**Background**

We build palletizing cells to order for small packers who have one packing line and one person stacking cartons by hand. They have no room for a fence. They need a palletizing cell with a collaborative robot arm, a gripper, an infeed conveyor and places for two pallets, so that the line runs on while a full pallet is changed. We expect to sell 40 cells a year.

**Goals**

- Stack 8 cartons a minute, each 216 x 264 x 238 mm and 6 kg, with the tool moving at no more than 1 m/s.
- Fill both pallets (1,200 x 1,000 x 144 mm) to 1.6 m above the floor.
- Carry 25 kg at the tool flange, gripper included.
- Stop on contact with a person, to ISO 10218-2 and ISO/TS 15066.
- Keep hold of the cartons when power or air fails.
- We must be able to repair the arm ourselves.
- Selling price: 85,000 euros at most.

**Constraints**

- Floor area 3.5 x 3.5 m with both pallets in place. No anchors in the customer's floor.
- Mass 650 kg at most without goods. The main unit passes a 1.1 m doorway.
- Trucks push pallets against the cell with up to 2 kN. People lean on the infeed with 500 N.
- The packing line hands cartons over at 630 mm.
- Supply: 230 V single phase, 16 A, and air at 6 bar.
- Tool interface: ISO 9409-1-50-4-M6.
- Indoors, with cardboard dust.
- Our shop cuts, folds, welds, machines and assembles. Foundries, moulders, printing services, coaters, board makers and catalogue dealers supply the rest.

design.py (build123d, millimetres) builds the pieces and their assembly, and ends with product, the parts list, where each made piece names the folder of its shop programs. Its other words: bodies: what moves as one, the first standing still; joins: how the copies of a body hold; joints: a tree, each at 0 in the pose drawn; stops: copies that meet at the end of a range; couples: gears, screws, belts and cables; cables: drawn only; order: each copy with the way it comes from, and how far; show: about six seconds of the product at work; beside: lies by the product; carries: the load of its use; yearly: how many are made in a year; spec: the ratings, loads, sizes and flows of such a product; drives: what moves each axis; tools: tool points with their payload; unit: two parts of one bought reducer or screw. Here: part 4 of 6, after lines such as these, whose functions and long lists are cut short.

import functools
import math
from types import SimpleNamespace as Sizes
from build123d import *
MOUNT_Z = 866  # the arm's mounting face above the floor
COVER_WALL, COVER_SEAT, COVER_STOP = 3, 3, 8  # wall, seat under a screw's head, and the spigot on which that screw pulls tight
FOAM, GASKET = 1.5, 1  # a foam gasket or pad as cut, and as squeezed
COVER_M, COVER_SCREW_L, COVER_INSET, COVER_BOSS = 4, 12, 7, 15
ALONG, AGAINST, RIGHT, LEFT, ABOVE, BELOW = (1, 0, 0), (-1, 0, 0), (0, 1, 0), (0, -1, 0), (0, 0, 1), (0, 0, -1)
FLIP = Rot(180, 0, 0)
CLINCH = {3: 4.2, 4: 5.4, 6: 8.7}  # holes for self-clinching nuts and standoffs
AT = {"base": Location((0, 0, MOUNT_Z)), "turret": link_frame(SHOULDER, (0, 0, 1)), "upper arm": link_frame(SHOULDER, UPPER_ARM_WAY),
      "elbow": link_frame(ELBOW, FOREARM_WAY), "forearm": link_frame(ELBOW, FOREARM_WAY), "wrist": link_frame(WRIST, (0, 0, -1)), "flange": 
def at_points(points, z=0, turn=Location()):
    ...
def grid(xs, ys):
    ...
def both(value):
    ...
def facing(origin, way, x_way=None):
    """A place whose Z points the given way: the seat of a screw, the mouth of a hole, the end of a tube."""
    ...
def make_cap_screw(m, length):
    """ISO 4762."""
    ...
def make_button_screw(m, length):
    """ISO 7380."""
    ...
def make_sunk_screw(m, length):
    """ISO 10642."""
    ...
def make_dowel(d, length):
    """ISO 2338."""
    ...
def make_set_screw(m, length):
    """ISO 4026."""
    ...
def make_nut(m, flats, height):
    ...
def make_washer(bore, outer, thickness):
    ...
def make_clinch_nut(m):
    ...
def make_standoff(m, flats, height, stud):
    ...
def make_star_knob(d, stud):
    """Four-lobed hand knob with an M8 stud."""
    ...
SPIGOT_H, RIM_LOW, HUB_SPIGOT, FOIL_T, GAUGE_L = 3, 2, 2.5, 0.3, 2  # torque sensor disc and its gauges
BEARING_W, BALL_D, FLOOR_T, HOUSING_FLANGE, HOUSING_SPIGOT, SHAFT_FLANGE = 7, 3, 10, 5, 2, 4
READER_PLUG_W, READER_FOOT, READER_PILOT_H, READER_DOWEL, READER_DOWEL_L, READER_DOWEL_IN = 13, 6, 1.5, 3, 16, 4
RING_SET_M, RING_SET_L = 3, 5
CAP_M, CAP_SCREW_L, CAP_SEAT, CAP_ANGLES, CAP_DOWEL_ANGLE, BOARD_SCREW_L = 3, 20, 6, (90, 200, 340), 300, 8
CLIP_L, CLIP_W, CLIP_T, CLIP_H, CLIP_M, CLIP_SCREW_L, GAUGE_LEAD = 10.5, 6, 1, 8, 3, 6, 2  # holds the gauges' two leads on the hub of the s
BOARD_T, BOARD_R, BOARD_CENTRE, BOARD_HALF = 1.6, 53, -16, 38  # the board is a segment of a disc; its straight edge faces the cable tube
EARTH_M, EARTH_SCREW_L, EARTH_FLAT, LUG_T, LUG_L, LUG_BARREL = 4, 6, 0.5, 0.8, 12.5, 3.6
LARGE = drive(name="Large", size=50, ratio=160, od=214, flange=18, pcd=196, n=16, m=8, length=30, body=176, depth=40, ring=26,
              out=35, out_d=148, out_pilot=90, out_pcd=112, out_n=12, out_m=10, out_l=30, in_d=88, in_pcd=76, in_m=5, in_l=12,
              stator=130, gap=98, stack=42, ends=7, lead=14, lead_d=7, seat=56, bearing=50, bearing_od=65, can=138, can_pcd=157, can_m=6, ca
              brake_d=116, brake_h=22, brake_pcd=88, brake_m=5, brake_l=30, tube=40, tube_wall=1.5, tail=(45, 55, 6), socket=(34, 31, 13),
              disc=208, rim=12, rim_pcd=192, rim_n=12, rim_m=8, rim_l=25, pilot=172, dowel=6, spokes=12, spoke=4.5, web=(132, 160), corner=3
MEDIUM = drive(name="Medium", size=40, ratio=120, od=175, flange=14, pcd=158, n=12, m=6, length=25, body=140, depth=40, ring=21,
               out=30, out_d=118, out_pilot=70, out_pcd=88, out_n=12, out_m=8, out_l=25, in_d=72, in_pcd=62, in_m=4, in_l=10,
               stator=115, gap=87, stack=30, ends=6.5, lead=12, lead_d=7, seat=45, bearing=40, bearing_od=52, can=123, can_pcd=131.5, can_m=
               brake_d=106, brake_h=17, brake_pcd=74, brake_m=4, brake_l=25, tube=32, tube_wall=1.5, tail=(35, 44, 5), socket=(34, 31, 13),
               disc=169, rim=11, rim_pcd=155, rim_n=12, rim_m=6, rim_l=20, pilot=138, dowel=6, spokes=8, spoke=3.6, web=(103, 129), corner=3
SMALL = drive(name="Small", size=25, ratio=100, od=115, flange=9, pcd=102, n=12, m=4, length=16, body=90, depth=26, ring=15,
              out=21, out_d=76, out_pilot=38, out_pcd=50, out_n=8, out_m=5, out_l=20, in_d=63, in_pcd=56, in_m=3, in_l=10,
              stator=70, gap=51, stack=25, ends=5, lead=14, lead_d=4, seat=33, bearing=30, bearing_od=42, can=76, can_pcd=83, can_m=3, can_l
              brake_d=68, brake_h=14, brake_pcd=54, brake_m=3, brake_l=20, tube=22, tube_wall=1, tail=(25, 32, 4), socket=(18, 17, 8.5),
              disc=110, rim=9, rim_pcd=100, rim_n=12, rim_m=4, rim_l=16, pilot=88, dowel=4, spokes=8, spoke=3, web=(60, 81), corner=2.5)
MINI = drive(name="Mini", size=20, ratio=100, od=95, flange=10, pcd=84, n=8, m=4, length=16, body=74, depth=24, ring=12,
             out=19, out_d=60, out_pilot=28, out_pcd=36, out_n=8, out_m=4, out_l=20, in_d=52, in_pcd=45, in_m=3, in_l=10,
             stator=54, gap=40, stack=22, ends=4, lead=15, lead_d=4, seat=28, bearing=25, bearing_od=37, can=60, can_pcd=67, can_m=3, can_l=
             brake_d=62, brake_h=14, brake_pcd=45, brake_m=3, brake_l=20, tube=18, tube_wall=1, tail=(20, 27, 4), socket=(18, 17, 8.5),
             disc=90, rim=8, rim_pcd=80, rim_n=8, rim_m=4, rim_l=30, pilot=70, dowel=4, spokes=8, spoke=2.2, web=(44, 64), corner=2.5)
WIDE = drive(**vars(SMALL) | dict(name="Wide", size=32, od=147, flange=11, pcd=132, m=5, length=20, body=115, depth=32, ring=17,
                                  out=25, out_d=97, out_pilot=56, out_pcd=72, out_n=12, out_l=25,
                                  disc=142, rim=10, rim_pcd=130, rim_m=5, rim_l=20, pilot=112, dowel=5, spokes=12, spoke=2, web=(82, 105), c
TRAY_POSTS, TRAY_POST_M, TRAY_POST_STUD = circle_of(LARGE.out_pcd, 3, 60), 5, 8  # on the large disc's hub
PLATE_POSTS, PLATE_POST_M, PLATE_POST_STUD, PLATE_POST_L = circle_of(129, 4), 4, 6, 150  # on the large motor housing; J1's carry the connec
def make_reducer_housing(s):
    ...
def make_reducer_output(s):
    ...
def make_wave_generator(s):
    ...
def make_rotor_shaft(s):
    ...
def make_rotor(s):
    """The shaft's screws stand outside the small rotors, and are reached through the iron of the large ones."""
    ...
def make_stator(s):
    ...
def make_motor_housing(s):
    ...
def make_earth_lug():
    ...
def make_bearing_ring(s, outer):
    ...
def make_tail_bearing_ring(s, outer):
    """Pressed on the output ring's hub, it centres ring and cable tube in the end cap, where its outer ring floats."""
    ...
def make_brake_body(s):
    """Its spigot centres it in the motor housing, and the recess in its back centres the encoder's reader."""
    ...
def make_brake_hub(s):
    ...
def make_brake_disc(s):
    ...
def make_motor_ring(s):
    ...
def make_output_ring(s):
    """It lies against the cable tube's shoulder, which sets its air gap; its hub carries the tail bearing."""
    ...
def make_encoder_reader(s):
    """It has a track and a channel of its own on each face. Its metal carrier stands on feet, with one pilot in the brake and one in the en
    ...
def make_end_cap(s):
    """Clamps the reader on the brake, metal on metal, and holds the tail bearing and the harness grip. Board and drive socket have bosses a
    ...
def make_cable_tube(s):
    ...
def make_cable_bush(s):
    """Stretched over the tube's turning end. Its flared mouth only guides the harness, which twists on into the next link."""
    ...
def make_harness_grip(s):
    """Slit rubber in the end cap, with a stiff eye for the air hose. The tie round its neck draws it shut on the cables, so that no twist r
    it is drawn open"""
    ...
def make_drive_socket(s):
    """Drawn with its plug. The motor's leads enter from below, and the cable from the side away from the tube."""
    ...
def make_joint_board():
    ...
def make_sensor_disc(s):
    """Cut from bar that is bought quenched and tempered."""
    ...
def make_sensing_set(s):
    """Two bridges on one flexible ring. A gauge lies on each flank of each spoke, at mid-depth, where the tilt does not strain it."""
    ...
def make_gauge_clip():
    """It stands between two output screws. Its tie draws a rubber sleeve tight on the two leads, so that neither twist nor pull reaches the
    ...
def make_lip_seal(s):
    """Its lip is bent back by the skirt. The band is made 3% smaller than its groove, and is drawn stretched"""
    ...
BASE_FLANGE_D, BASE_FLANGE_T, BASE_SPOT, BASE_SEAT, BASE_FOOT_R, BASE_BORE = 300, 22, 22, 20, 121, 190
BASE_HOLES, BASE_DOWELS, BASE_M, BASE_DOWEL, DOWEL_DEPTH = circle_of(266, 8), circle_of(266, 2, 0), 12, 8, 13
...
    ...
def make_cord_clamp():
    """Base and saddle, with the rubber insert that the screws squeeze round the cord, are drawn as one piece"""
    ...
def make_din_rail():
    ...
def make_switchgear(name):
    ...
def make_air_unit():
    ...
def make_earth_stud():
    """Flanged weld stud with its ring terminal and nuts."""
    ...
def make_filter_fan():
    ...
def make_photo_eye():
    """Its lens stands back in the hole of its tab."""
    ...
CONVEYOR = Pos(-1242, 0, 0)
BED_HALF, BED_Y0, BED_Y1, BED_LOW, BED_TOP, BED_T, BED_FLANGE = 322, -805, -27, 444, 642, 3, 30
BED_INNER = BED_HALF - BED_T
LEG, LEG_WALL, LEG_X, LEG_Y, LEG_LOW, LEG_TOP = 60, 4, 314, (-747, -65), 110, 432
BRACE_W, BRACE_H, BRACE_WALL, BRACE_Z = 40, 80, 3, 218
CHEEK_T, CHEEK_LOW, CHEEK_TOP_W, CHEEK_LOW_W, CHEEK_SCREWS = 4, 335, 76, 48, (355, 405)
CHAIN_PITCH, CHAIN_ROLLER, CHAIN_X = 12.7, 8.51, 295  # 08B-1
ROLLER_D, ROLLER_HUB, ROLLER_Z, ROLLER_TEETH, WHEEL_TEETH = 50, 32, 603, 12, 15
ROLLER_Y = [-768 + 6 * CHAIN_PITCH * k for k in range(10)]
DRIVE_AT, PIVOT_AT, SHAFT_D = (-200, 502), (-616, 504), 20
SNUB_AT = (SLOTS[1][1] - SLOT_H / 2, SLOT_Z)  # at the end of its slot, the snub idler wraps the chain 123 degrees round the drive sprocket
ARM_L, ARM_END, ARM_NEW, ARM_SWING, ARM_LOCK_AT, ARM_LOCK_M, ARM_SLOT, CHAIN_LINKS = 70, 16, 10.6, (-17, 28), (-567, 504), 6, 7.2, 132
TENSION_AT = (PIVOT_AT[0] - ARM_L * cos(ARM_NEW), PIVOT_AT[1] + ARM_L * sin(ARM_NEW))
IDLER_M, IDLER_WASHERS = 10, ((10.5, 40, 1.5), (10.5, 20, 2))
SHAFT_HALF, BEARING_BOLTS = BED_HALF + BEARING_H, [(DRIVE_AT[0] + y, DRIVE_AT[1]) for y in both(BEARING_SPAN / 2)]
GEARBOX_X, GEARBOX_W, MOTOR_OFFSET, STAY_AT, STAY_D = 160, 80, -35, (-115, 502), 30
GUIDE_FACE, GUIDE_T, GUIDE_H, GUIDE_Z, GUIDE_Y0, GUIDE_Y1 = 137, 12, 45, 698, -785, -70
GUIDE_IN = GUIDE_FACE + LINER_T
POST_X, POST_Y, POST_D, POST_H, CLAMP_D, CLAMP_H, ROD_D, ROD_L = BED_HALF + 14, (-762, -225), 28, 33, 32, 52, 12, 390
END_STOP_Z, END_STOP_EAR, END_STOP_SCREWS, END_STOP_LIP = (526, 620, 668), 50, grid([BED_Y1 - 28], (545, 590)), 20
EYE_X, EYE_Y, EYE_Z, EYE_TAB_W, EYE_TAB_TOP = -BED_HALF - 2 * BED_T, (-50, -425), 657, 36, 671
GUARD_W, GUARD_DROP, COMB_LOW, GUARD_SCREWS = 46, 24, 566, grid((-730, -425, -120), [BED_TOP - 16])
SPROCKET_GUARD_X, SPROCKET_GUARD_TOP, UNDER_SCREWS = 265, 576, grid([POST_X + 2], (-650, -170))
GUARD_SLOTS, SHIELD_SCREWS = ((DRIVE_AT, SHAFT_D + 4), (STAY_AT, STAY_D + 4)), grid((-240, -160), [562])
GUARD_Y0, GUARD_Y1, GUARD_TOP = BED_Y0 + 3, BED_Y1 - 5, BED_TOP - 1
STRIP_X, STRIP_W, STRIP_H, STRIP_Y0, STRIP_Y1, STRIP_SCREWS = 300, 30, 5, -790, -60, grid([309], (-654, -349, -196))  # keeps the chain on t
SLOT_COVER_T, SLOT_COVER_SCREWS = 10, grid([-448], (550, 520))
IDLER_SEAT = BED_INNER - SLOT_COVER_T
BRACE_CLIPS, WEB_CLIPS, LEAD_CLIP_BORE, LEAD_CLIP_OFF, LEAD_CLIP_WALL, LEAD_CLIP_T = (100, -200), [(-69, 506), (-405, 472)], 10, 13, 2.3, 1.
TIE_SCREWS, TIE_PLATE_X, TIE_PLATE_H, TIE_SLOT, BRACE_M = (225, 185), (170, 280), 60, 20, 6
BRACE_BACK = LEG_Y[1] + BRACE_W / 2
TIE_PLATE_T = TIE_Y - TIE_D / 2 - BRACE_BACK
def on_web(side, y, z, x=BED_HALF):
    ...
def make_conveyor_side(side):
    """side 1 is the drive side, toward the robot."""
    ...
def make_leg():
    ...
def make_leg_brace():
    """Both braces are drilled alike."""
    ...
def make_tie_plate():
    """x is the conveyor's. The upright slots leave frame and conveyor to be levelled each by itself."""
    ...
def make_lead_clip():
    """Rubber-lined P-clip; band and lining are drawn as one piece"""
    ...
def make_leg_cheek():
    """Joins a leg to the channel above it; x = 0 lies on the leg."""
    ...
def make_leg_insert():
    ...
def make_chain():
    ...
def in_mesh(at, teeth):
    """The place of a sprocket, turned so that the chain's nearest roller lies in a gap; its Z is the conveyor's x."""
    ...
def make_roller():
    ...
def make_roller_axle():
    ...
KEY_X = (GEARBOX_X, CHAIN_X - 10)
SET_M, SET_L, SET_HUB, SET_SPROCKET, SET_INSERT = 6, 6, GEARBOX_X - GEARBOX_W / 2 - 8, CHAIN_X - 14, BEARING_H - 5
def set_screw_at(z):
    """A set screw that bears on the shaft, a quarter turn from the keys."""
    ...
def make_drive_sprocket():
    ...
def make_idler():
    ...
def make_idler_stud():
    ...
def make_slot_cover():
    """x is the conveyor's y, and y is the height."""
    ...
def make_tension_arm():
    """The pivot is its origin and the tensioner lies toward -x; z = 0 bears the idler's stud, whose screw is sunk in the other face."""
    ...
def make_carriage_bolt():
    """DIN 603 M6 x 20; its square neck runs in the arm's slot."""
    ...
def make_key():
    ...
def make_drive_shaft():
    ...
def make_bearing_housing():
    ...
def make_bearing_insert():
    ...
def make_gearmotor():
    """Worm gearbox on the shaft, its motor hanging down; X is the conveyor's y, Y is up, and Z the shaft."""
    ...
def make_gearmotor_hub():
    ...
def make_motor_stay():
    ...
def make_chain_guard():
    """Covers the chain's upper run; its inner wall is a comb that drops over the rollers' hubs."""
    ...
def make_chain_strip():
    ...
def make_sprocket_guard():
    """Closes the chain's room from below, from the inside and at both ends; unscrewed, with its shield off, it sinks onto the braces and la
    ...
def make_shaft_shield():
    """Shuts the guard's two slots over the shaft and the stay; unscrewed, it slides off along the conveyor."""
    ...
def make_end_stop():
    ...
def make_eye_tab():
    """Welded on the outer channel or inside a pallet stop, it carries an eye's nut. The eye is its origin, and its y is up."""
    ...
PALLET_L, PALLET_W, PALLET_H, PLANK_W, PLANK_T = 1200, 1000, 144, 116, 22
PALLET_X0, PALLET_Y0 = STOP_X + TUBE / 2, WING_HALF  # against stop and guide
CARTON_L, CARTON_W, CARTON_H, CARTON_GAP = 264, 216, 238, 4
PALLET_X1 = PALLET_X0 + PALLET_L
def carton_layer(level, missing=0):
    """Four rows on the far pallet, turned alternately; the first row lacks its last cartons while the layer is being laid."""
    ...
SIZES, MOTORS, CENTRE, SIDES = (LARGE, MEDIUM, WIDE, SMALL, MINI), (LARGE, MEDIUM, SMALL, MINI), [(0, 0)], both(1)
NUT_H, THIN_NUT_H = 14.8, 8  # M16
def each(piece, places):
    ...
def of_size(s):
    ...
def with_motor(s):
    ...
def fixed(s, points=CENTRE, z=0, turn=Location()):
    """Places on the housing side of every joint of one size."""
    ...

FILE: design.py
def moved(s, points=CENTRE, z=0, turn=Location()):
    return [j.moved * place for j in of_size(s) for place in at_points(points, z, turn)]


def behind(s, points=CENTRE, z=0, turn=Location()):
    """Places behind every reducer that takes the motor of one size."""
    return [j.fixed * Pos(0, 0, s.depth - j.size.depth) * place for j in with_motor(s) for place in at_points(points, z, turn)]


def grips(s):
    """Each is turned so that its eye lies in the air hose's lane."""
    hose_side = lambda j: AGAINST if j.housing == "base" else Plane(AT[j.housing]).z_dir
    return [facing(place.position, Plane(place).z_dir, hose_side(j)) for j, place in zip(with_motor(s), behind(s))]


def screw_sets(s):
    """The screws of a drive by their role: thread, length, the side that carries them, holes, seat, and the way their heads look."""
    rim_seat = (s.rim_top + FLANGE_H - FLANGE_SEAT, 1) if s is MINI else (s.out + RIM_LOW, -1)
    return {"flange": (s.m, s.length, fixed, s.flange_holes, s.flange, 1), "shaft": (s.in_m, s.in_l, behind, s.in_holes, s.input - SHAFT_FLANGE, -1),
            "motor": (s.can_m, s.can_l, behind, s.motor_holes, -s.depth - HOUSING_FLANGE, -1), "brake": (s.brake_m, s.brake_l, behind, s.brake_holes, s.brake_back, -1),
            "output": (s.out_m, s.out_l, moved, s.out_holes, s.out + s.hub, 1), "rim": (s.rim_m, s.rim_l, moved, s.rim_holes, *rim_seat)}


def screws(s, role):
    m, length, side, holes, z, way = screw_sets(s)[role]
    return make_cap_screw(m, length), side(s, holes, z, FLIP if way < 0 else Location())


def dowels(s):
    return make_dowel(s.dowel, 3 * s.dowel), moved(s, [s.dowel_at], s.rim_top - 1.5 * s.dowel)


def on_rail(device):
    rail, x = GEAR[device][:2]
    return ON_PANEL * Pos(x, DIN_Z[rail])


def on(frames, points=CENTRE, z=0, turn=Location()):
    frames = frames if isinstance(frames, list) else [frames]
    return [frame * place for frame in frames for place in at_points(points, z, turn)]


def rim_of(cover):
    return AT[COVERS[cover][0]] * COVERS[cover][1].location


def half_turn(side):
    return Rot(0, 0, 90 - 90 * side)


def on_stops(y, z=ROOT_Z):
    return [facing((STOP_X, side * y, z), (0, side, 0), (-side, 0, 0)) for side in SIDES]


FOOT_PLATE_Z = FRAME_LOW + 2 * TUBE_WALL
END_X, END_L = (FRAME_X0 + TUBE / 2, FRAME_X1 - TUBE / 2), 2 * (FRAME_HALF - WING_T)
RAILS = [facing((FRAME_X0 + TUBE, y, TUBE_Z), ALONG, RIGHT) for y in both(FRAME_HALF - TUBE / 2)]
TUBE_ENDS = grid(END_X, both(END_L / 2)) + grid([STOP_X], both(STOP_END))
FRAME_FEET, STOP_FEET = grid(FOOT_X, both(FOOT_Y)), grid([STOP_X], both(STOP_FOOT_Y))
GUSSETS = [(COLUMN / 2, y, ALONG) for y in both(GUSSET_AT)] + [(x, side * COLUMN / 2, (0, side, 0)) for side in SIDES for x in both(GUSSET_AT)]
DOOR = facing(((DOOR_X0 + DOOR_X1) / 2, -CAB_HALF - DOOR_DEPTH, (DOOR_Z0 + DOOR_Z1) / 2), LEFT, ALONG)
LATCHES = [facing((LATCH_X, -CAB_HALF - DOOR_DEPTH, z), LEFT, ALONG) for z in LATCH_Z]
END_SCREWS, CRADLE = grid(both(END_SCREW_Y), END_SCREW_Z), ON_SLOPE * Pos(PENDANT_U, 0)
PENDANT, FAN = CRADLE * Pos(0, 0, CRADLE_H), WALL_FRONT * Pos(FAN_Y, FAN_Z)
GLANDS = on(WALL_END, [NETWORK_AT]) + [on_far_side(MAINS_AT)] + at_points(BOTTOM_GLANDS, FRAME_TOP, FLIP)
AIR_FITTING, AIR_VALVE, ISOLATOR = [on_far_side(at) for at in (AIR_INLET, AIR_VALVE_AT, ISOLATOR_AT)]
RECEIVER = Pos(*RECEIVER_AT, FRAME_TOP + BOTTOM_T)
# On pedestal, hood, door, roof, conveyor and frame; the last, beside the mains gland, takes the supply's earth
EARTH_STUDS = [Pos(305, 0, COLUMN_Z), facing((110, SKIN_T - CAB_HALF, 400), RIGHT), facing((240, DOOR_T - CAB_HALF - DOOR_DEPTH, 400), RIGHT),
               facing((CAB_X1 - SKIN_T, -275, 180), AGAINST), CONVEYOR * facing((-BED_HALF, -110, 550), AGAINST), Pos(400, 0, FRAME_TOP + BOTTOM_T),
               facing((MAINS_AT[0] - 60, CAB_HALF - SKIN_T, MAINS_AT[1]), LEFT)]
SOCKETS = {name: CONNECTOR_PLATE * Pos(at) for name, (at, *_) in BASE_SOCKETS.items()}
COLLAR_AT = {name: AT[link] * facing(at, ALONG, ABOVE) for name, (link, at, *_) in COLLARS.items()}
SWIVELS = on(list(COLLAR_AT.values()), [SWIVEL_AT]) + [AT["flange"] * Pos(*LANES["air"][1:], ISO_PILOT_H)]
CORD_CLAMP = ON_PANEL * Pos(CORD_CLAMP_AT)
COVER_SCREWS = [place for cover in COVERS for place in on(rim_of(cover), cover_screws(cover), GASKET + COVER_SEAT)] + on(AT["forearm"] * HATCH, HATCH_SCREWS, GASKET + COVER_SEAT)
GRIPPER = AT["flange"]
HEADS = [GRIPPER * Pos(0, side * HEAD_Y) * half_turn(side) for side in SIDES]
SLIDERS = on(GRIPPER, grid([0], both(HEAD_Y)), BOX_TOP)
LEGS, POSTS = grid(both(LEG_X), LEG_Y), grid(both(POST_X), POST_Y)
ROLLERS = [in_mesh((y, ROLLER_Z), ROLLER_TEETH) for y in ROLLER_Y]
DRIVE_SHAFT, *IDLERS = [in_mesh(at, WHEEL_TEETH) for at in (DRIVE_AT, SNUB_AT, TENSION_AT)]
TENSION_ARM = CONVEYOR * Plane.YZ.offset(IDLER_SEAT).location * Location(PIVOT_AT, -ARM_NEW)
EYES = [facing(at, AGAINST, LEFT) for at in [*[CONVEYOR.position + (EYE_X, y, EYE_Z) for y in EYE_Y],
                                             *[(PALLET_X0 - TUBE_WALL - BED_T, y, TUBE_Z) for y in both(PALLET_EYE_Y)]]]
TIE_PLATE = CONVEYOR * facing((0, BRACE_BACK + TIE_PLATE_T, BRACE_Z), LEFT, ALONG)
LEAD_CLIPS = ([CONVEYOR * facing((x, BRACE_BACK, BRACE_Z), RIGHT, AGAINST) for x in BRACE_CLIPS]
              + [CONVEYOR * on_web(-1, y, z) for y, z in WEB_CLIPS])
LINERS = [CONVEYOR * Pos(side * GUIDE_IN, 0, GUIDE_Z) * Rot(0, 90 - 90 * side, 0) for side in SIDES]
BACKUP = TRAY * Pos(*BACKUP_AT, BACKUP_POST_H)
CELL_PADS = on(TRAY, grid([STRAP_X], both(CELL_Y - 2)),
               TRAY_T + STRAP_H) + [TRAY * facing((STRAP_X + side * (CELL_L / 2 + GASKET), 0, TRAY_T + 11), (side, 0, 0), ABOVE) for side in SIDES]
NEAR_CARTONS = [Pos(PALLET_X1 - CARTON_W * (k + 0.5), -PALLET_Y0 - CARTON_L / 2, PALLET_H + level * CARTON_H) for level, count in enumerate((3, 2)) for k in range(count)]
FAR_CARTONS = [place for level in range(6) for place in carton_layer(level, 2 * (level == 5))]
WAITING_CARTONS = on(CONVEYOR, grid([0], [y - 413 for y in both(CARTON_W / 2)]), ROLLER_Z + ROLLER_D / 2, Rot(0, 0, 90))
CARRIED_CARTONS = on(GRIPPER, grid([0], both(CARTON_L / 2)), PLATE_Z - CUP_H - CARTON_H)  # they hang on the cups by vacuum


def webs(places, x=BED_HALF, sides=SIDES, turn=Location()):
    """Places on the conveyor's channels, looking outward."""
    return [CONVEYOR * on_web(side, y, z, x) * turn for side in sides for y, z in places]


SET_SCREWS = [DRIVE_SHAFT * set_screw_at(z) for z in (SET_HUB, SET_SPROCKET)] + [place * set_screw_at(SET_INSERT) for place in webs([DRIVE_AT])]

if __name__ == "__main__":
    assembly = Compound(children=[
        # Frame and pedestal
        *each(make_frame_rail(), RAILS),  # Frame rail
        Pos(0, BAR_Y, FRAME_TOP + BAR_T / 2) * make_plate_bar(),  # Plate bar-1
        facing((END_X[0], -END_L / 2, TUBE_Z), RIGHT, ALONG) * make_frame_tube(END_L),  # Front tube-1
        facing((END_X[1], -END_L / 2, TUBE_Z), RIGHT, ALONG) * make_frame_tube(END_L, False),  # End tube-1
        *each(make_frame_tube(CROSS_L), [facing((x, -CROSS_L / 2, TUBE_Z), RIGHT, ALONG) for x in CROSS_X]),  # Cross tube
        facing((CONDUIT_X0, TIE_Y, TIE_Z), ALONG) * make_conduit(),  # Conduit-1
        Location() * make_conveyor_tie(),  # Conveyor tie-1
        TIE_PLATE * make_tie_plate(),  # Tie plate-1
        *each(make_tube_bush(), [facing((CONDUIT_X1, TIE_Y, TIE_Z), ALONG), Pos(TIE_X, TIE_Y, TIE_TOP)]),  # Tube bush
        *each(make_tube_cap(), [facing((x, y, TUBE_Z), (0, y, 0), ALONG) for x, y in TUBE_ENDS]),  # Tube cap
        Location() * make_wing(-1),  # Door wing-1
        Location() * make_wing(1),  # Far wing-1
        *each(make_wing_cap(), [facing((x, side * FRAME_HALF, FRAME_LOW), (side, 0, 0), (0, side, 0)) for x, side in grid((WING_X0 + WING_T / 2, FRAME_X1 - WING_T / 2), SIDES)]),  # Wing cap
        *each(make_wing_rib(), [facing((x, side * FRAME_HALF, FRAME_LOW), (side, 0, 0), (0, side, 0)) for x, side in grid(RIB_X, SIDES)]),  # Wing rib
        *each(make_foot_plate(), [Pos(x, side * FOOT_Y, FOOT_PLATE_Z) * half_turn(side) for x, side in grid(FOOT_X, SIDES)]),  # Foot plate
        *each(make_stop_root(), on_stops(FRAME_HALF)),  # Stop root
        *each(make_stop_pad(), on_stops(STOP_PAD_Y)),  # Stop pad
        *each(make_stop_flange(), on_stops(STOP_PAD_Y + STOP_PAD_T)),  # Stop flange
        *each(make_pallet_stop(), on_stops(STOP_Y, TUBE_Z)),  # Pallet stop
        *each(make_cap_screw(STOP_M, 35), on(on_stops(STOP_Y), STOP_HOLES)),  # Stop screw
        *each(make_nut(FOOT_M, 24, NUT_H), at_points(STOP_FEET, FRAME_LOW + TUBE_WALL)),  # Weld nut
        *each(make_levelling_foot(80, 85), at_points(FRAME_FEET + STOP_FEET)),  # Frame foot
        *each(make_nut(FOOT_M, 24, NUT_H), at_points(FRAME_FEET, FOOT_PLATE_Z - NUT_H) + at_points(STOP_FEET, FRAME_LOW - NUT_H) + on(CONVEYOR, LEGS, LEG_LOW - 5 - NUT_H)),  # Foot nut
        Pos(0, 0, FRAME_TOP) * make_pedestal_seat(),  # Pedestal seat-1
        Pos(0, 0, FRAME_TOP + SEAT_T) * make_floor_plate(),  # Floor plate-1
        *each(make_cap_screw(SEAT_M, 35), at_points(SEAT_HOLES, COLUMN_Z)),  # Pedestal screw
        Pos(0, 0, COLUMN_Z) * make_column(),  # Column-1
        facing((COLUMN / 2, 0, TRUNK_Z), ALONG) * make_trunk_bush(),  # Trunk bush-1
        *each(make_column_gusset(), [facing((x, y, COLUMN_Z), Vector(way).cross(Vector(ABOVE)), way) for x, y, way in GUSSETS]),  # Gusset
        Pos(0, 0, MOUNT_Z) * make_mounting_plate(),  # Mounting plate-1
        Pos(SILL_X0, SKIN_T - CAB_HALF, FRAME_TOP) * make_sill(-1),  # Door sill-1
        Pos(SILL_X1, CAB_HALF - SKIN_T, FRAME_TOP) * half_turn(-1) * make_sill(1),  # Far sill-1
        Location() * make_shelf(),  # Shelf-1
        Pos(0, 0, FRAME_TOP) * make_deck(),  # Deck-1
        Pos(0, 0, FRAME_TOP) * make_bottom_sheet(),  # Bottom sheet-1
        # Cabinet
        Location() * make_door_side(),  # Door side-1
        Location() * make_far_side(),  # Far side-1
        Location() * make_front_wall(),  # Front wall-1
        Location() * make_roof(),  # Roof-1
        Pos(0, 0, CAB_TOP - SKIN_T) * make_roof_filler(),  # Roof filler-1
        Pos(HINGE_AT[0], SKIN_T + JAMB / 2 - CAB_HALF, JAMB_Z0) * make_door_jamb(),  # Door jamb-1
        *each(make_button_screw(5, 8), [facing((x, side * CAB_HALF, SILL_SCREW_Z), (0, side, 0)) for side in SIDES for x in SILL_SCREWS]),  # Sill screw
        *each(make_clinch_nut(4), on(WALL_END, END_SCREWS, -2 * SKIN_T, FLIP) + at_points(ROOF_SCREWS + FILLER_SCREWS, CAB_TOP - 2 * SKIN_T, FLIP)),  # Roof nut
        *each(make_button_screw(4, 8), on(WALL_END, END_SCREWS) + at_points(ROOF_SCREWS + FILLER_SCREWS, CAB_TOP)),  # Roof screw
        Pos(*ROOF_PLUG_AT, CAB_TOP) * make_roof_plug(),  # Roof plug-1
        *each(make_roof_stud(), ROOF_STUDS),  # Roof stud
        *each(make_flange_nut(), on(ROOF_STUDS, z=2 * SKIN_T)),  # Ledge nut
        Pos(0, 0, CAB_TOP - SKIN_T) * make_roof_seal(),  # Roof seal-1
        DOOR * make_door(),  # Door-1
        Location() * make_door_seal(),  # Door seal-1
        *each(make_hinge_half(True), [Pos(*HINGE_AT, z) for z in HINGE_Z]),  # Hinge pin
        *each(make_hinge_half(False), [Pos(*HINGE_AT, z) for z in HINGE_Z]),  # Hinge barrel
        *each(make_latch_housing(), LATCHES),  # Latch housing
        *each(make_latch_insert(), LATCHES),  # Latch insert
        *each(make_nut(GLAND_D, 24, THIN_NUT_H), on(LATCHES, z=-DOOR_T, turn=FLIP)),  # Latch nut
        *each(make_latch_cam(), LATCHES),  # Latch cam
        *each(make_button_screw(4, 8), on(LATCHES, z=-LATCH_GRIP - 3, turn=FLIP)),  # Cam screw
        *each(make_gland(9), GLANDS),  # Cable gland
        AIR_FITTING * make_gland(8),  # Air inlet-1
        *each(make_nut(GLAND_D, 24, THIN_NUT_H), on(GLANDS + [AIR_FITTING], z=-SKIN_T, turn=FLIP)),  # Gland nut
        FAN * make_filter_fan(),  # Filter fan-1
        *each(make_clinch_nut(4), on(FAN, FAN_SCREWS, SKIN_T)),  # Fan nut
        *each(make_button_screw(4, 12), on(FAN, FAN_SCREWS, -6, FLIP)),  # Fan screw
        # Controls
        Location() * make_controller(),  # Controller-1
        CONTROLLER_FACE * Pos(CONTROLLER_FAN) * make_fan_guard(),  # Controller fan guard-1
        CONTROLLER_FACE * Pos(*CONTROLLER_SWITCH, 12) * make_main_switch(),  # Controller switch-1
        CONTROLLER_FACE * Pos(CONTROLLER_LOCK) * make_controller_lock(),  # Controller lock-1
        Pos(CAB_X1 - SKIN_T, CONTROLLER_Y, CONTROLLER_Z) * make_controller_seal(),  # Controller seal-1
        *each(make_clinch_nut(6), at_points(CONTROLLER_EARS, CONTROLLER_Z - SHELF_T, FLIP)),  # Shelf nut
        *each(make_button_screw(6, 12), at_points(CONTROLLER_EARS, CONTROLLER_Z + 3)),  # Controller screw
        CRADLE * make_cradle(),  # Cradle-1
        *each(make_clinch_nut(4), on(CRADLE, CRADLE_HOLES, -SKIN_T, FLIP)),  # Cradle nut
        *each(make_button_screw(4, 8), on(CRADLE, CRADLE_HOLES, SKIN_T)),  # Cradle screw
        PENDANT * make_pendant(),  # Pendant-1
        PENDANT * make_pendant_screen(),  # Pendant screen-1
        PENDANT * Pos(STOP_BUTTON) * make_stop_collar(),  # Stop collar-1
        PENDANT * Pos(STOP_BUTTON) * make_stop_button(),  # Stop button-1
        CORD_ENTRY * make_cord_grommet(),  # Cord grommet-1
        Location() * make_switchgear_plate(),  # Switchgear plate-1
        *each(make_button_screw(6, 10), at_points(grid(BAR_HOLES, [BAR_Y]), PANEL_FOOT + PANEL_T)),  # Plate screw
        *each(make_clinch_nut(4), on(ON_PANEL, DIN_HOLES + AIR_UNIT_HOLES + CORD_CLAMP_HOLES, -PANEL_T, FLIP)),  # Plate nut
        *each(make_button_screw(4, 8), on(ON_PANEL, DIN_HOLES, 1) + on(ON_PANEL, AIR_UNIT_HOLES, 3)),  # Switchgear screw
        *each(make_din_rail(), on(ON_PANEL, grid([0], DIN_Z))),  # Top-hat rail
        CORD_CLAMP * make_cord_clamp(),  # Cord clamp-1
        *each(make_cap_screw(4, 20), on(CORD_CLAMP, CORD_CLAMP_SCREWS, CORD_CLAMP_H)),  # Cord clamp screw
        ISOLATOR * make_isolator(),  # Isolator-1
        ISOLATOR * make_isolator_handle(),  # Isolator handle-1
        *each(make_button_screw(4, 12), on(ISOLATOR, ISOLATOR_SCREWS, 4)),  # Isolator screw
        on_rail("Breaker") * make_switchgear("Breaker"),  # Breaker-1
        on_rail("Power supply") * make_switchgear("Power supply"),  # Power supply-1
        on_rail("Safety relay") * make_switchgear("Safety relay"),  # Safety relay-1
        on_rail("PLC") * make_switchgear("PLC"),  # PLC-1
        on_rail("Router") * make_switchgear("Router"),  # Router-1
        on_rail("Terminal row") * make_switchgear("Terminal row"),  # Terminal row-1
        on_rail("Inverter") * make_switchgear("Inverter"),  # Inverter-1
        ON_PANEL * Pos(AIR_UNIT_AT) * make_air_unit(),  # Air unit-1
        AIR_VALVE * make_air_valve(),  # Air valve-1
        *each(make_clinch_nut(4), on(AIR_VALVE, AIR_VALVE_SCREWS, -SKIN_T, FLIP)),  # Valve nut
        *each(make_button_screw(4, 8), on(AIR_VALVE, AIR_VALVE_SCREWS, 3)),  # Valve screw
        RECEIVER * make_air_receiver(),  # Air receiver-1
        *each(make_clinch_nut(6), on(RECEIVER, RECEIVER_HOLES, -BOTTOM_T, FLIP)),  # Receiver nut
        *each(make_button_screw(6, 12), on(RECEIVER, RECEIVER_HOLES, RECEIVER_FOOT_T)),  # Receiver screw
        *each(make_earth_stud(), EARTH_STUDS),  # Earth stud
        # Links and covers
        AT["base"] * make_base(),  # Base-1
        *each(make_dowel(BASE_DOWEL, 20), at_points(BASE_DOWELS, MOUNT_Z - 10)),  # Base dowel
        *each(make_cap_screw(BASE_M, 40), on(AT["base"], BASE_HOLES, BASE_SEAT)),  # Base screw
        *each(make_standoff(PLATE_POST_M, 7, PLATE_POST_L, PLATE_POST_STUD), on(JOINTS[1].fixed, PLATE_POSTS, LARGE.back, FLIP)),  # Connector post
        CONNECTOR_PLATE * make_connector_plate(),  # Connector plate-1
        *each(make_button_screw(PLATE_POST_M, 8), on(CONNECTOR_PLATE, PLATE_POSTS, 0, FLIP)),  # Connector screw
        SOCKETS["Power"] * make_base_socket("Power"),  # Power socket-1
        SOCKETS["Signal"] * make_base_socket("Signal"),  # Signal socket-1
        SOCKETS["Air"] * make_base_socket("Air"),  # Air socket-1
        SOCKETS["Power"] * Pos(0, 0, CONNECTOR_T) * make_socket_nut("Power"),  # Power socket nut-1
        SOCKETS["Signal"] * Pos(0, 0, CONNECTOR_T) * make_socket_nut("Signal"),  # Signal socket nut-1
        SOCKETS["Air"] * Pos(0, 0, CONNECTOR_T) * make_socket_nut("Air"),  # Air socket nut-1
        AT["turret"] * make_link("turret"),  # Turret-1
        AT["upper arm"] * make_link("upper arm"),  # Upper arm-1
        AT["elbow"] * make_link("elbow"),  # Elbow-1
        AT["forearm"] * make_link("forearm"),  # Forearm-1
        AT["wrist"] * make_link("wrist"),  # Wrist-1
        AT["flange"] * make_tool_flange(),  # Tool flange-1

        *each(make_flange_socket(), [AT["flange"] * place for place in FLANGE_SOCKETS]),  # Flange socket
        AT["flange"] * make_flange_seal(),  # Flange seal-1
        AT["flange"] * FLANGE_SCREW * make_button_screw(4, 8),  # Clip screw-1
        JOINTS[1].fixed * make_green_ring(1),  # Base ring-1
        JOINTS[4].fixed * make_green_ring(4),  # Elbow ring-1
        JOINTS[6].fixed * make_green_ring(6),  # Wrist ring-1
        AT["turret"] * make_cover("Turret"),  # Turret cover-1
        rim_of("Turret") * make_cover_gasket("Turret"),  # Turret gasket-1
        AT["upper arm"] * make_cover("Shoulder"),  # Shoulder cover-1
        rim_of("Shoulder") * make_cover_gasket("Shoulder"),  # Shoulder gasket-1
        AT["upper arm"] * make_cover("Arm head"),  # Arm head cover-1
        rim_of("Arm head") * make_cover_gasket("Arm head"),  # Arm head gasket-1
        AT["elbow"] * make_cover("Elbow"),  # Elbow cover-1
        rim_of("Elbow") * make_cover_gasket("Elbow"),  # Elbow gasket-1
        AT["forearm"] * make_cover("Forearm"),  # Forearm cover-1
        rim_of("Forearm") * make_cover_gasket("Forearm"),  # Forearm gasket-1
        AT["wrist"] * make_cover("Wrist"),  # Wrist cover-1
        rim_of("Wrist") * make_cover_gasket("Wrist"),  # Wrist gasket-1
        AT["forearm"] * make_hatch_cover(),  # Hatch cover-1
        AT["forearm"] * HATCH * make_hatch_gasket(),  # Hatch gasket-1
        *each(make_cap_screw(COVER_M, COVER_SCREW_L), COVER_SCREWS),  # Cover screw
        COLLAR_AT["Arm"] * make_collar("Arm"),  # Arm collar-1
        COLLAR_AT["Forearm"] * make_collar("Forearm"),  # Forearm collar-1
        *each(make_air_swivel(), SWIVELS),  # Air swivel
        AT["turret"] * make_lamp_lens(),  # Lamp lens-1
        AT["turret"] * make_lamp_strip(),  # Lamp strip-1
        *each(make_standoff(TRAY_POST_M, 8, TRAY_POST_H, TRAY_POST_STUD), on(TRAY, TRAY_POSTS, -TRAY_POST_H)),  # Tray post
        TRAY * make_battery_tray(),  # Battery tray-1
        *each(make_button_screw(TRAY_POST_M, 8), on(TRAY, TRAY_POSTS, TRAY_T)),  # Tray screw
        *each(make_clinch_nut(4), on(TRAY, STRAP_HOLES + DOME_HOLES, 0, FLIP)),  # Tray nut
        *each(make_cell(), on(TRAY, grid([CELL_X], both(CELL_Y)), TRAY_T + CELL_D / 2, Rot(0, 90, 0))),  # Backup cell
        TRAY * Pos(STRAP_X, 0, TRAY_T) * make_battery_strap(),  # Battery strap-1
        *each(make_cell_pad(), CELL_PADS),  # Cell pad
        TRAY * Pos(*DOME_AT, TRAY_T) * make_inner_cover(),  # Inner cover-1
        *each(make_button_screw(4, 8), on(TRAY, STRAP_HOLES, TRAY_T + STRAP_T) + on(TRAY, DOME_HOLES, TRAY_T + 3)),  # Strap screw
        *each(make_washer(3, CLINCH[3], BACKUP_POST_H), on(TRAY, BACKUP_POSTS)),  # Tray standoff
        BACKUP * make_battery_board(),  # Battery board-1
        *each(make_cap_screw(3, 6), on(BACKUP, BACKUP_HOLES, BOARD_T)),  # Board screw
        # Drives of J1 and J2
        *each(make_reducer_housing(LARGE), fixed(LARGE)),  # Large reducer housing
        *each(make_reducer_output(LARGE), moved(LARGE)),  # Large reducer output
        *each(make_wave_generator(LARGE), fixed(LARGE)),  # Large wave generator
        *each(make_cable_tube(LARGE), moved(LARGE)),  # Large cable tube
        *each(make_cable_bush(LARGE), moved(LARGE)),  # Large cable bush
        *each(make_sensor_disc(LARGE), moved(LARGE)),  # Large sensor disc
        *each(make_sensing_set(LARGE), moved(LARGE)),  # Large strain gauges
        *each(make_lip_seal(LARGE), moved(LARGE)),  # Large lip seal
        *each(*screws(LARGE, "flange")),  # Large flange screw
        *each(*screws(LARGE, "output")),  # Large output screw
        *each(*screws(LARGE, "rim")),  # Large rim screw
        *each(*dowels(LARGE)),  # Large dowel
        *each(make_rotor_shaft(LARGE), behind(LARGE)),  # Large rotor shaft
        *each(make_rotor(LARGE), behind(LARGE)),  # Large rotor
        *each(make_stator(LARGE), behind(LARGE)),  # Large stator
        *each(make_motor_housing(LARGE), behind(LARGE)),  # Large motor housing
        *each(make_bearing_ring(LARGE, True), behind(LARGE)),  # Large bearing outer ring
        *each(make_bearing_ring(LARGE, False), behind(LARGE)),  # Large bearing inner ring
        *each(make_brake_body(LARGE), behind(LARGE)),  # Large brake body
        *each(make_brake_disc(LARGE), behind(LARGE)),  # Large brake disc
        *each(make_brake_hub(LARGE), behind(LARGE)),  # Large brake hub
        *each(make_motor_ring(LARGE), behind(LARGE)),  # Large motor encoder ring
        *each(make_encoder_reader(LARGE), behind(LARGE)),  # Large encoder reader
        *each(make_output_ring(LARGE), behind(LARGE)),  # Large output encoder ring
        *each(make_tail_bearing_ring(LARGE, True), behind(LARGE)),  # Large tail bearing outer ring
        *each(make_tail_bearing_ring(LARGE, False), behind(LARGE)),  # Large tail bearing inner ring
        *each(make_end_cap(LARGE), behind(LARGE)),  # Large end cap
        *each(make_harness_grip(LARGE), grips(LARGE)),  # Large harness grip
        *each(make_drive_socket(LARGE), behind(LARGE)),  # Large drive socket
        *each(*screws(LARGE, "shaft")),  # Large shaft screw
        *each(*screws(LARGE, "motor")),  # Large motor screw
        *each(*screws(LARGE, "brake")),  # Large brake screw
        # Drive of J3
        *each(make_reducer_housing(MEDIUM), fixed(MEDIUM)),  # Medium reducer housing
        *each(make_reducer_output(MEDIUM), moved(MEDIUM)),  # Medium reducer output
        *each(make_wave_generator(MEDIUM), fixed(MEDIUM)),  # Medium wave generator
        *each(make_cable_tube(MEDIUM), moved(MEDIUM)),  # Medium cable tube
        *each(make_cable_bush(MEDIUM), moved(MEDIUM)),  # Medium cable bush
        *each(make_sensor_disc(MEDIUM), moved(MEDIUM)),  # Medium sensor disc
        *each(make_sensing_set(MEDIUM), moved(MEDIUM)),  # Medium strain gauges
        *each(make_lip_seal(MEDIUM), moved(MEDIUM)),  # Medium lip seal
        *each(*screws(MEDIUM, "flange")),  # Medium flange screw
        *each(*screws(MEDIUM, "output")),  # Medium output screw
        *each(*screws(MEDIUM, "rim")),  # Medium rim screw
        *each(*dowels(MEDIUM)),  # Medium dowel
        *each(make_rotor_shaft(MEDIUM), behind(MEDIUM)),  # Medium rotor shaft
        *each(make_rotor(MEDIUM), behind(MEDIUM)),  # Medium rotor
        *each(make_stator(MEDIUM), behind(MEDIUM)),  # Medium stator
        *each(make_motor_housing(MEDIUM), behind(MEDIUM)),  # Medium motor housing
        *each(make_bearing_ring(MEDIUM, True), behind(MEDIUM)),  # Medium bearing outer ring
        *each(make_bearing_ring(MEDIUM, False), behind(MEDIUM)),  # Medium bearing inner ring
        *each(make_brake_body(MEDIUM), behind(MEDIUM)),  # Medium brake body
        *each(make_brake_disc(MEDIUM), behind(MEDIUM)),  # Medium brake disc
        *each(make_brake_hub(MEDIUM), behind(MEDIUM)),  # Medium brake hub
        *each(make_motor_ring(MEDIUM), behind(MEDIUM)),  # Medium motor encoder ring
        *each(make_encoder_reader(MEDIUM), behind(MEDIUM)),  # Medium encoder reader
        *each(make_output_ring(MEDIUM), behind(MEDIUM)),  # Medium output encoder ring
        *each(make_tail_bearing_ring(MEDIUM, True), behind(MEDIUM)),  # Medium tail bearing outer ring
        *each(make_tail_bearing_ring(MEDIUM, False), behind(MEDIUM)),  # Medium tail bearing inner ring
        *each(make_end_cap(MEDIUM), behind(MEDIUM)),  # Medium end cap
        *each(make_harness_grip(MEDIUM), grips(MEDIUM)),  # Medium harness grip
        *each(make_drive_socket(MEDIUM), behind(MEDIUM)),  # Medium drive socket
        *each(*screws(MEDIUM, "shaft")),  # Medium shaft screw
        *each(*screws(MEDIUM, "motor")),  # Medium motor screw
        *each(*screws(MEDIUM, "brake")),  # Medium brake screw
        # Drives of J4 and J5
        *each(make_reducer_housing(WIDE), fixed(WIDE)),  # Wide reducer housing
        *each(make_reducer_output(WIDE), moved(WIDE)),  # Wide reducer output
        *each(make_wave_generator(WIDE), fixed(WIDE)),  # Wide wave generator
        *each(make_cable_tube(WIDE), moved(WIDE)),  # Wide cable tube
        *each(make_cable_bush(WIDE), moved(WIDE)),  # Wide cable bush
        *each(make_sensor_disc(WIDE), moved(WIDE)),  # Wide sensor disc
        *each(make_sensing_set(WIDE), moved(WIDE)),  # Wide strain gauges
        *each(make_lip_seal(WIDE), moved(WIDE)),  # Wide lip seal
        *each(*screws(WIDE, "flange")),  # Wide flange screw
        *each(*screws(WIDE, "output")),  # Wide output screw
        *each(*screws(WIDE, "rim")),  # Wide rim screw
        *each(*dowels(WIDE)),  # Wide dowel
        *each(make_reducer_housing(SMALL), fixed(SMALL)),  # Small reducer housing
        *each(make_reducer_output(SMALL), moved(SMALL)),  # Small reducer output
        *each(make_wave_generator(SMALL), fixed(SMALL)),  # Small wave generator
        *each(make_cable_tube(SMALL), moved(SMALL)),  # Small cable tube
        *each(make_cable_bush(SMALL), moved(SMALL)),  # Small cable bush
        *each(make_sensor_disc(SMALL), moved(SMALL)),  # Small sensor disc
        *each(make_sensing_set(SMALL), moved(SMALL)),  # Small strain gauges
        *each(make_lip_seal(SMALL), moved(SMALL)),  # Small lip seal
        *each(*screws(SMALL, "flange")),  # Small flange screw
        *each(*screws(SMALL, "output")),  # Small output screw
        *each(*screws(SMALL, "rim")),  # Small rim screw
        *each(*dowels(SMALL)),  # Small dowel
        *each(make_rotor_shaft(SMALL), behind(SMALL)),  # Small rotor shaft
        *each(make_rotor(SMALL), behind(SMALL)),  # Small rotor
        *each(make_stator(SMALL), behind(SMALL)),  # Small stator
        *each(make_motor_housing(SMALL), behind(SMALL)),  # Small motor housing
        *each(make_bearing_ring(SMALL, True), behind(SMALL)),  # Small bearing outer ring
        *each(make_bearing_ring(SMALL, False), behind(SMALL)),  # Small bearing inner ring
        *each(make_brake_body(SMALL), behind(SMALL)),  # Small brake body
        *each(make_brake_disc(SMALL), behind(SMALL)),  # Small brake disc
        *each(make_brake_hub(SMALL), behind(SMALL)),  # Small brake hub
        *each(make_motor_ring(SMALL), behind(SMALL)),  # Small motor encoder ring
        *each(make_encoder_reader(SMALL), behind(SMALL)),  # Small encoder reader
        *each(make_output_ring(SMALL), behind(SMALL)),  # Small output encoder ring
        *each(make_tail_bearing_ring(SMALL, True), behind(SMALL)),  # Small tail bearing outer ring
        *each(make_tail_bearing_ring(SMALL, False), behind(SMALL)),  # Small tail bearing inner ring
        *each(make_end_cap(SMALL), behind(SMALL)),  # Small end cap
        *each(make_harness_grip(SMALL), grips(SMALL)),  # Small harness grip
        *each(make_drive_socket(SMALL), behind(SMALL)),  # Small drive socket
        *each(*screws(SMALL, "shaft")),  # Small shaft screw
        *each(*screws(SMALL, "motor")),  # Small motor screw
        *each(*screws(SMALL, "brake")),  # Small brake screw
        # Drive of J6
        *each(make_reducer_housing(MINI), fixed(MINI)),  # Mini reducer housing
        *each(make_reducer_output(MINI), moved(MINI)),  # Mini reducer output
        *each(make_wave_generator(MINI), fixed(MINI)),  # Mini wave generator
        *each(make_cable_tube(MINI), moved(MINI)),  # Mini cable tube
        *each(make_cable_bush(MINI), moved(MINI)),  # Mini cable bush
        *each(make_sensor_disc(MINI), moved(MINI)),  # Mini sensor disc
        *each(make_sensing_set(MINI), moved(MINI)),  # Mini strain gauges
        *each(make_lip_seal(MINI), moved(MINI)),  # Mini lip seal
        *each(*screws(MINI, "flange")),  # Mini flange screw
        *each(*screws(MINI, "output")),  # Mini output screw
        *each(*screws(MINI, "rim")),  # Mini rim screw
        *each(*dowels(MINI)),  # Mini dowel
        *each(make_rotor_shaft(MINI), behind(MINI)),  # Mini rotor shaft
        *each(make_rotor(MINI), behind(MINI)),  # Mini rotor
        *each(make_stator(MINI), behind(MINI)),  # Mini stator
        *each(make_motor_housing(MINI), behind(MINI)),  # Mini motor housing
        *each(make_bearing_ring(MINI, True), behind(MINI)),  # Mini bearing outer ring
        *each(make_bearing_ring(MINI, False), behind(MINI)),  # Mini bearing inner ring
        *each(make_brake_body(MINI), behind(MINI)),  # Mini brake body
        *each(make_brake_disc(MINI), behind(MINI)),  # Mini brake disc
        *each(make_brake_hub(MINI), behind(MINI)),  # Mini brake hub
        *each(make_motor_ring(MINI), behind(MINI)),  # Mini motor encoder ring
        *each(make_encoder_reader(MINI), behind(MINI)),  # Mini encoder reader
        *each(make_output_ring(MINI), behind(MINI)),  # Mini output encoder ring
        *each(make_tail_bearing_ring(MINI, True), behind(MINI)),  # Mini tail bearing outer ring
        *each(make_tail_bearing_ring(MINI, False), behind(MINI)),  # Mini tail bearing inner ring
        *each(make_end_cap(MINI), behind(MINI)),  # Mini end cap
        *each(make_harness_grip(MINI), grips(MINI)),  # Mini harness grip
        *each(make_drive_socket(MINI), behind(MINI)),  # Mini drive socket
        *each(*screws(MINI, "shaft")),  # Mini shaft screw
        *each(*screws(MINI, "motor")),  # Mini motor screw
        *each(*screws(MINI, "brake")),  # Mini brake screw
        # In all six joints
        *each(make_joint_board(), [place for s in SIZES for place in fixed(s, [(s.board_x, 0)], s.board, FLIP)]),  # Joint board
        *each(make_cap_screw(CAP_M, BOARD_SCREW_L), [place for s in SIZES for place in fixed(s, s.board_holes + s.socket_holes, s.board - BOARD_T, FLIP)]),  # Boss screw
        *each(make_cap_screw(CAP_M, CAP_SCREW_L), [place for s in SIZES for place in fixed(s, s.cap_holes, s.reader - CAP_SEAT, FLIP)]),  # End cap screw
        *each(make_dowel(READER_DOWEL, READER_DOWEL_L), [place for s in SIZES for place in fixed(s, [s.cap_dowel], s.brake_back + READER_DOWEL_IN, FLIP)]),  # Reader dowel
        *each(make_gauge_clip(), [place for s in SIZES for place in moved(s, [s.clip_at], s.top)]),  # Gauge clip
        *each(make_cap_screw(CLIP_M, CLIP_SCREW_L), [place for s in SIZES for place in moved(s, [s.clip_at], s.top + CLIP_T)]),  # Gauge clip screw
        *each(make_set_screw(RING_SET_M, RING_SET_L), [j.fixed * j.size.motor_set for j in JOINTS.values()]),  # Motor ring screw
        *each(make_set_screw(RING_SET_M, RING_SET_L), [j.fixed * j.size.output_set for j in JOINTS.values()]),  # Output ring screw
        *each(make_earth_lug(), [j.fixed * j.size.earth for j in JOINTS.values()]),  # Earth lug
        *each(make_cap_screw(EARTH_M, EARTH_SCREW_L), on([j.fixed * j.size.earth for j in JOINTS.values()], z=LUG_T)),  # Earth screw
        # Gripper
        GRIPPER * make_adapter(),  # Adapter-1
        GRIPPER * Pos(ISO_PIN_AT) * make_diamond_pin(),  # Adapter dowel-1
        *each(make_cap_screw(ISO_M, 20), on(GRIPPER, ISO_HOLES, -ADAPTER_SEAT, FLIP)),  # Adapter screw
        GRIPPER * Pos(0, 0, BEAM_Z) * make_beam(),  # Beam-1
        GRIPPER * Pos(0, 0, BEAM_Z) * make_beam_sleeve(),  # Beam sleeve-1
        GRIPPER * Pos(0, 0, BEAM_Z - BEAM_H / 2) * make_distributor(),  # Distributor-1
        *each(make_cap_screw(6, 75), on(GRIPPER, BEAM_HOLES, BEAM_Z - BEAM_H / 2 - DISTRIBUTOR_H, FLIP)),  # Beam screw
        *each(make_beam_cap(), [GRIPPER * facing((0, y, BEAM_Z), (0, y, 0), ALONG) for y in both(BEAM_L / 2)]),  # Beam cap
        *each(make_cap_screw(4, 6), on(GRIPPER, grid([0], both(HEAD_STOP_Y)), BEAM_Z - BEAM_H / 2, FLIP)),  # Head stop screw
        *each(make_slider(), SLIDERS),  # Slider
        *each(make_cap_screw(6, 20), on(SLIDERS, SLIDER_HOLES, SLIDER_SEAT)),  # Slider screw
        *each(make_slot_nut(), [GRIPPER * facing((BEAM_W / 2, y, BEAM_Z), ALONG, ABOVE) for y in both(HEAD_Y)]),  # Slot nut
        *each(make_star_knob(45, 22), [GRIPPER * facing((BEAM_W / 2 + SLIDER_LUG, y, BEAM_Z), ALONG, ABOVE) for y in both(HEAD_Y)]),  # Slider knob
        *each(make_ejector_housing(), on(HEADS, z=BOX_TOP - BOX_H)),  # Ejector housing
        *each(make_ejector(), on(HEADS, z=LID_Z + LID_T)),  # Ejector
        *each(make_cap_screw(4, 30), on(HEADS, EJECTOR_SCREWS, LID_Z + LID_T + EJECTOR_H)),  # Ejector screw
        *each(make_cup_plate_lid(), on(HEADS, z=LID_Z)),  # Cup plate lid
        *each(make_washer(6.7, 11, LID_SEAL_T), on(HEADS, BOX_SCREWS, LID_Z, FLIP)),  # Lid seal
        *each(make_button_screw(LID_M, 16), on(HEADS, BOX_SCREWS, LID_Z - LID_SEAL_T, FLIP)),  # Lid screw
        *each(make_cup_plate_gasket(), on(HEADS, z=LID_Z - GASKET)),  # Cup plate gasket
        *each(make_cup_plate(), on(HEADS, z=PLATE_Z)),  # Cup plate
        *each(make_cap_screw(4, 16), on(HEADS, PLATE_SCREWS, PLATE_Z + PLATE_T - PLATE_SEAT, FLIP)),  # Cup plate screw
        *each(make_suction_cup(), on(HEADS, CUPS, PLATE_Z)),  # Suction cup
        # Conveyor
        CONVEYOR * make_conveyor_side(-1),  # Outer channel-1
        CONVEYOR * make_conveyor_side(1),  # Drive channel-1
        *each(make_leg(), [CONVEYOR * Pos(side * LEG_X, y, LEG_LOW) * half_turn(side) for side, y in grid(SIDES, LEG_Y)]),  # Leg
        *each(make_leg_brace(), [CONVEYOR * facing((LEG / 2 - LEG_X, y, BRACE_Z), ALONG, RIGHT) for y in LEG_Y]),  # Leg brace
        *each(make_lead_clip(), LEAD_CLIPS),  # Lead clip
        *each(make_button_screw(BRACE_M, 12), on(LEAD_CLIPS[:2], z=LEAD_CLIP_T) + on(TIE_PLATE, grid(TIE_SCREWS, [0]), 0, FLIP)),  # Brace screw
        *each(make_nut(BRACE_M, 10, 5.2), webs(WEB_CLIPS, BED_INNER, [-1], FLIP)),  # Lead clip nut
        *each(make_leg_cheek(), [CONVEYOR * Pos(side * (LEG_X + LEG / 2), y) * half_turn(side) for side, y in grid(SIDES, LEG_Y)]),  # Leg cheek
        *each(make_cap_screw(8, 20), webs(grid(LEG_Y, CHEEK_SCREWS), LEG_X + LEG / 2 + CHEEK_T)),  # Leg screw
        *each(make_nut(8, 13, 6.8), webs(grid(LEG_Y, CHEEK_SCREWS), LEG_X + LEG / 2 - LEG_WALL, turn=FLIP)),  # Leg nut
        *each(make_leg_insert(), on(CONVEYOR, LEGS, LEG_LOW)),  # Leg insert
        *each(make_levelling_foot(90, 150), on(CONVEYOR, LEGS)),  # Conveyor foot
        *each(make_roller(), ROLLERS),  # Roller
        *each(make_roller_axle(), ROLLERS),  # Roller axle
        *each(make_button_screw(8, 16), webs(grid(ROLLER_Y, [ROLLER_Z]))),  # Axle screw
        CONVEYOR * Plane.YZ.offset(CHAIN_X).location * make_chain(),  # Chain-1
        DRIVE_SHAFT * make_drive_shaft(),  # Drive shaft-1
        *each(make_key(), [DRIVE_SHAFT * Pos(0, 0, x) for x in KEY_X]),  # Key
        DRIVE_SHAFT * make_drive_sprocket(),  # Drive sprocket-1
        DRIVE_SHAFT * make_gearmotor_hub(),  # Gearmotor hub-1
        CONVEYOR * Plane.YZ.location * Pos(DRIVE_AT) * make_gearmotor(),  # Gearmotor-1
        CONVEYOR * on_web(1, *STAY_AT, BED_INNER) * make_motor_stay(),  # Motor stay-1
        CONVEYOR * on_web(1, *STAY_AT) * make_button_screw(8, 16),  # Stay screw-1
        *each(make_bearing_housing(), webs([DRIVE_AT])),  # Shaft bearing housing
        *each(make_bearing_insert(), webs([DRIVE_AT])),  # Shaft bearing insert
        *each(make_set_screw(SET_M, SET_L), SET_SCREWS),  # Set screw
        *each(make_cap_screw(10, 25), webs(BEARING_BOLTS, BED_HALF + 11)),  # Bearing screw
        *each(make_nut(10, 16, 8.4), webs(BEARING_BOLTS, BED_INNER, turn=FLIP)),  # Bearing nut
        *each(make_idler(), IDLERS),  # Idler
        *each(make_idler_stud(), IDLERS),  # Idler stud
        CONVEYOR * Plane.YZ.offset(IDLER_SEAT).location * make_slot_cover(),  # Slot cover-1
        *each(make_button_screw(6, 12), webs(SLOT_COVER_SCREWS, sides=[1]) + on(LEAD_CLIPS[2:], z=LEAD_CLIP_T)),  # Web screw
        CONVEYOR * on_web(1, *SNUB_AT) * make_washer(*IDLER_WASHERS[1]),  # Idler washer-1
        CONVEYOR * on_web(1, *SNUB_AT, BED_HALF + IDLER_WASHERS[1][2]) * make_button_screw(IDLER_M, 25),  # Idler screw-1
        TENSION_ARM * make_tension_arm(),  # Tension arm-1
        TENSION_ARM * Pos(-ARM_L, 0, SLOT_COVER_T) * make_sunk_screw(IDLER_M, 20),  # Tensioner screw-1
        CONVEYOR * on_web(1, *PIVOT_AT) * make_washer(*IDLER_WASHERS[0]),  # Tension washer-1
        CONVEYOR * on_web(1, *PIVOT_AT, BED_HALF + IDLER_WASHERS[0][2]) * make_button_screw(IDLER_M, 16),  # Pivot screw-1
        CONVEYOR * on_web(1, *ARM_LOCK_AT, IDLER_SEAT) * FLIP * make_carriage_bolt(),  # Arm bolt-1
        CONVEYOR * on_web(1, *ARM_LOCK_AT) * make_nut(ARM_LOCK_M, 10, 7),  # Arm nut-1
        CONVEYOR * make_chain_guard(),  # Chain guard-1
        CONVEYOR * Pos(STRIP_X, 0, GUARD_TOP - SKIN_T - STRIP_H / 2) * make_chain_strip(),  # Chain strip-1
        *each(make_button_screw(4, 12), on(CONVEYOR, STRIP_SCREWS, GUARD_TOP)),  # Strip screw
        *each(make_nut(4, 7, 5), on(CONVEYOR, STRIP_SCREWS, GUARD_TOP - SKIN_T - STRIP_H, FLIP)),  # Strip nut
        CONVEYOR * make_sprocket_guard(),  # Sprocket guard-1
        CONVEYOR * make_shaft_shield(),  # Shaft shield-1

        *each(make_clinch_nut(4), webs(SHIELD_SCREWS, SPROCKET_GUARD_X + SKIN_T, [1])),  # Shield nut
        *each(make_button_screw(4, 8), webs(SHIELD_SCREWS, SPROCKET_GUARD_X - SKIN_T, [1], FLIP)),  # Shield screw
        *each(make_clinch_nut(4), webs(GUARD_SCREWS, BED_INNER - SKIN_T, [1], FLIP) + on(CONVEYOR, UNDER_SCREWS, BED_LOW + BED_T)),  # Guard nut
        *each(make_button_screw(4, 8), webs(GUARD_SCREWS, sides=[1]) + on(CONVEYOR, UNDER_SCREWS, BED_LOW - SKIN_T, FLIP)),  # Guard screw
        CONVEYOR * make_end_stop(),  # End stop-1
        *each(make_button_screw(6, 12), webs(END_STOP_SCREWS, BED_HALF + BED_T)),  # End stop screw
        *each(make_clinch_nut(6), webs(END_STOP_SCREWS, BED_INNER, turn=FLIP)),  # End stop nut
        *each(make_eye_tab(), on(EYES, z=-BED_T)),  # Eye tab
        *each(make_nut(EYE_D, 18, EYE_NUT_H), EYES),  # Eye nut
        *each(make_photo_eye(), EYES),  # Photo eye
        *each(make_nut(EYE_D, 18, 6), on(EYES, z=EYE_NUT_H)),  # Eye lock nut
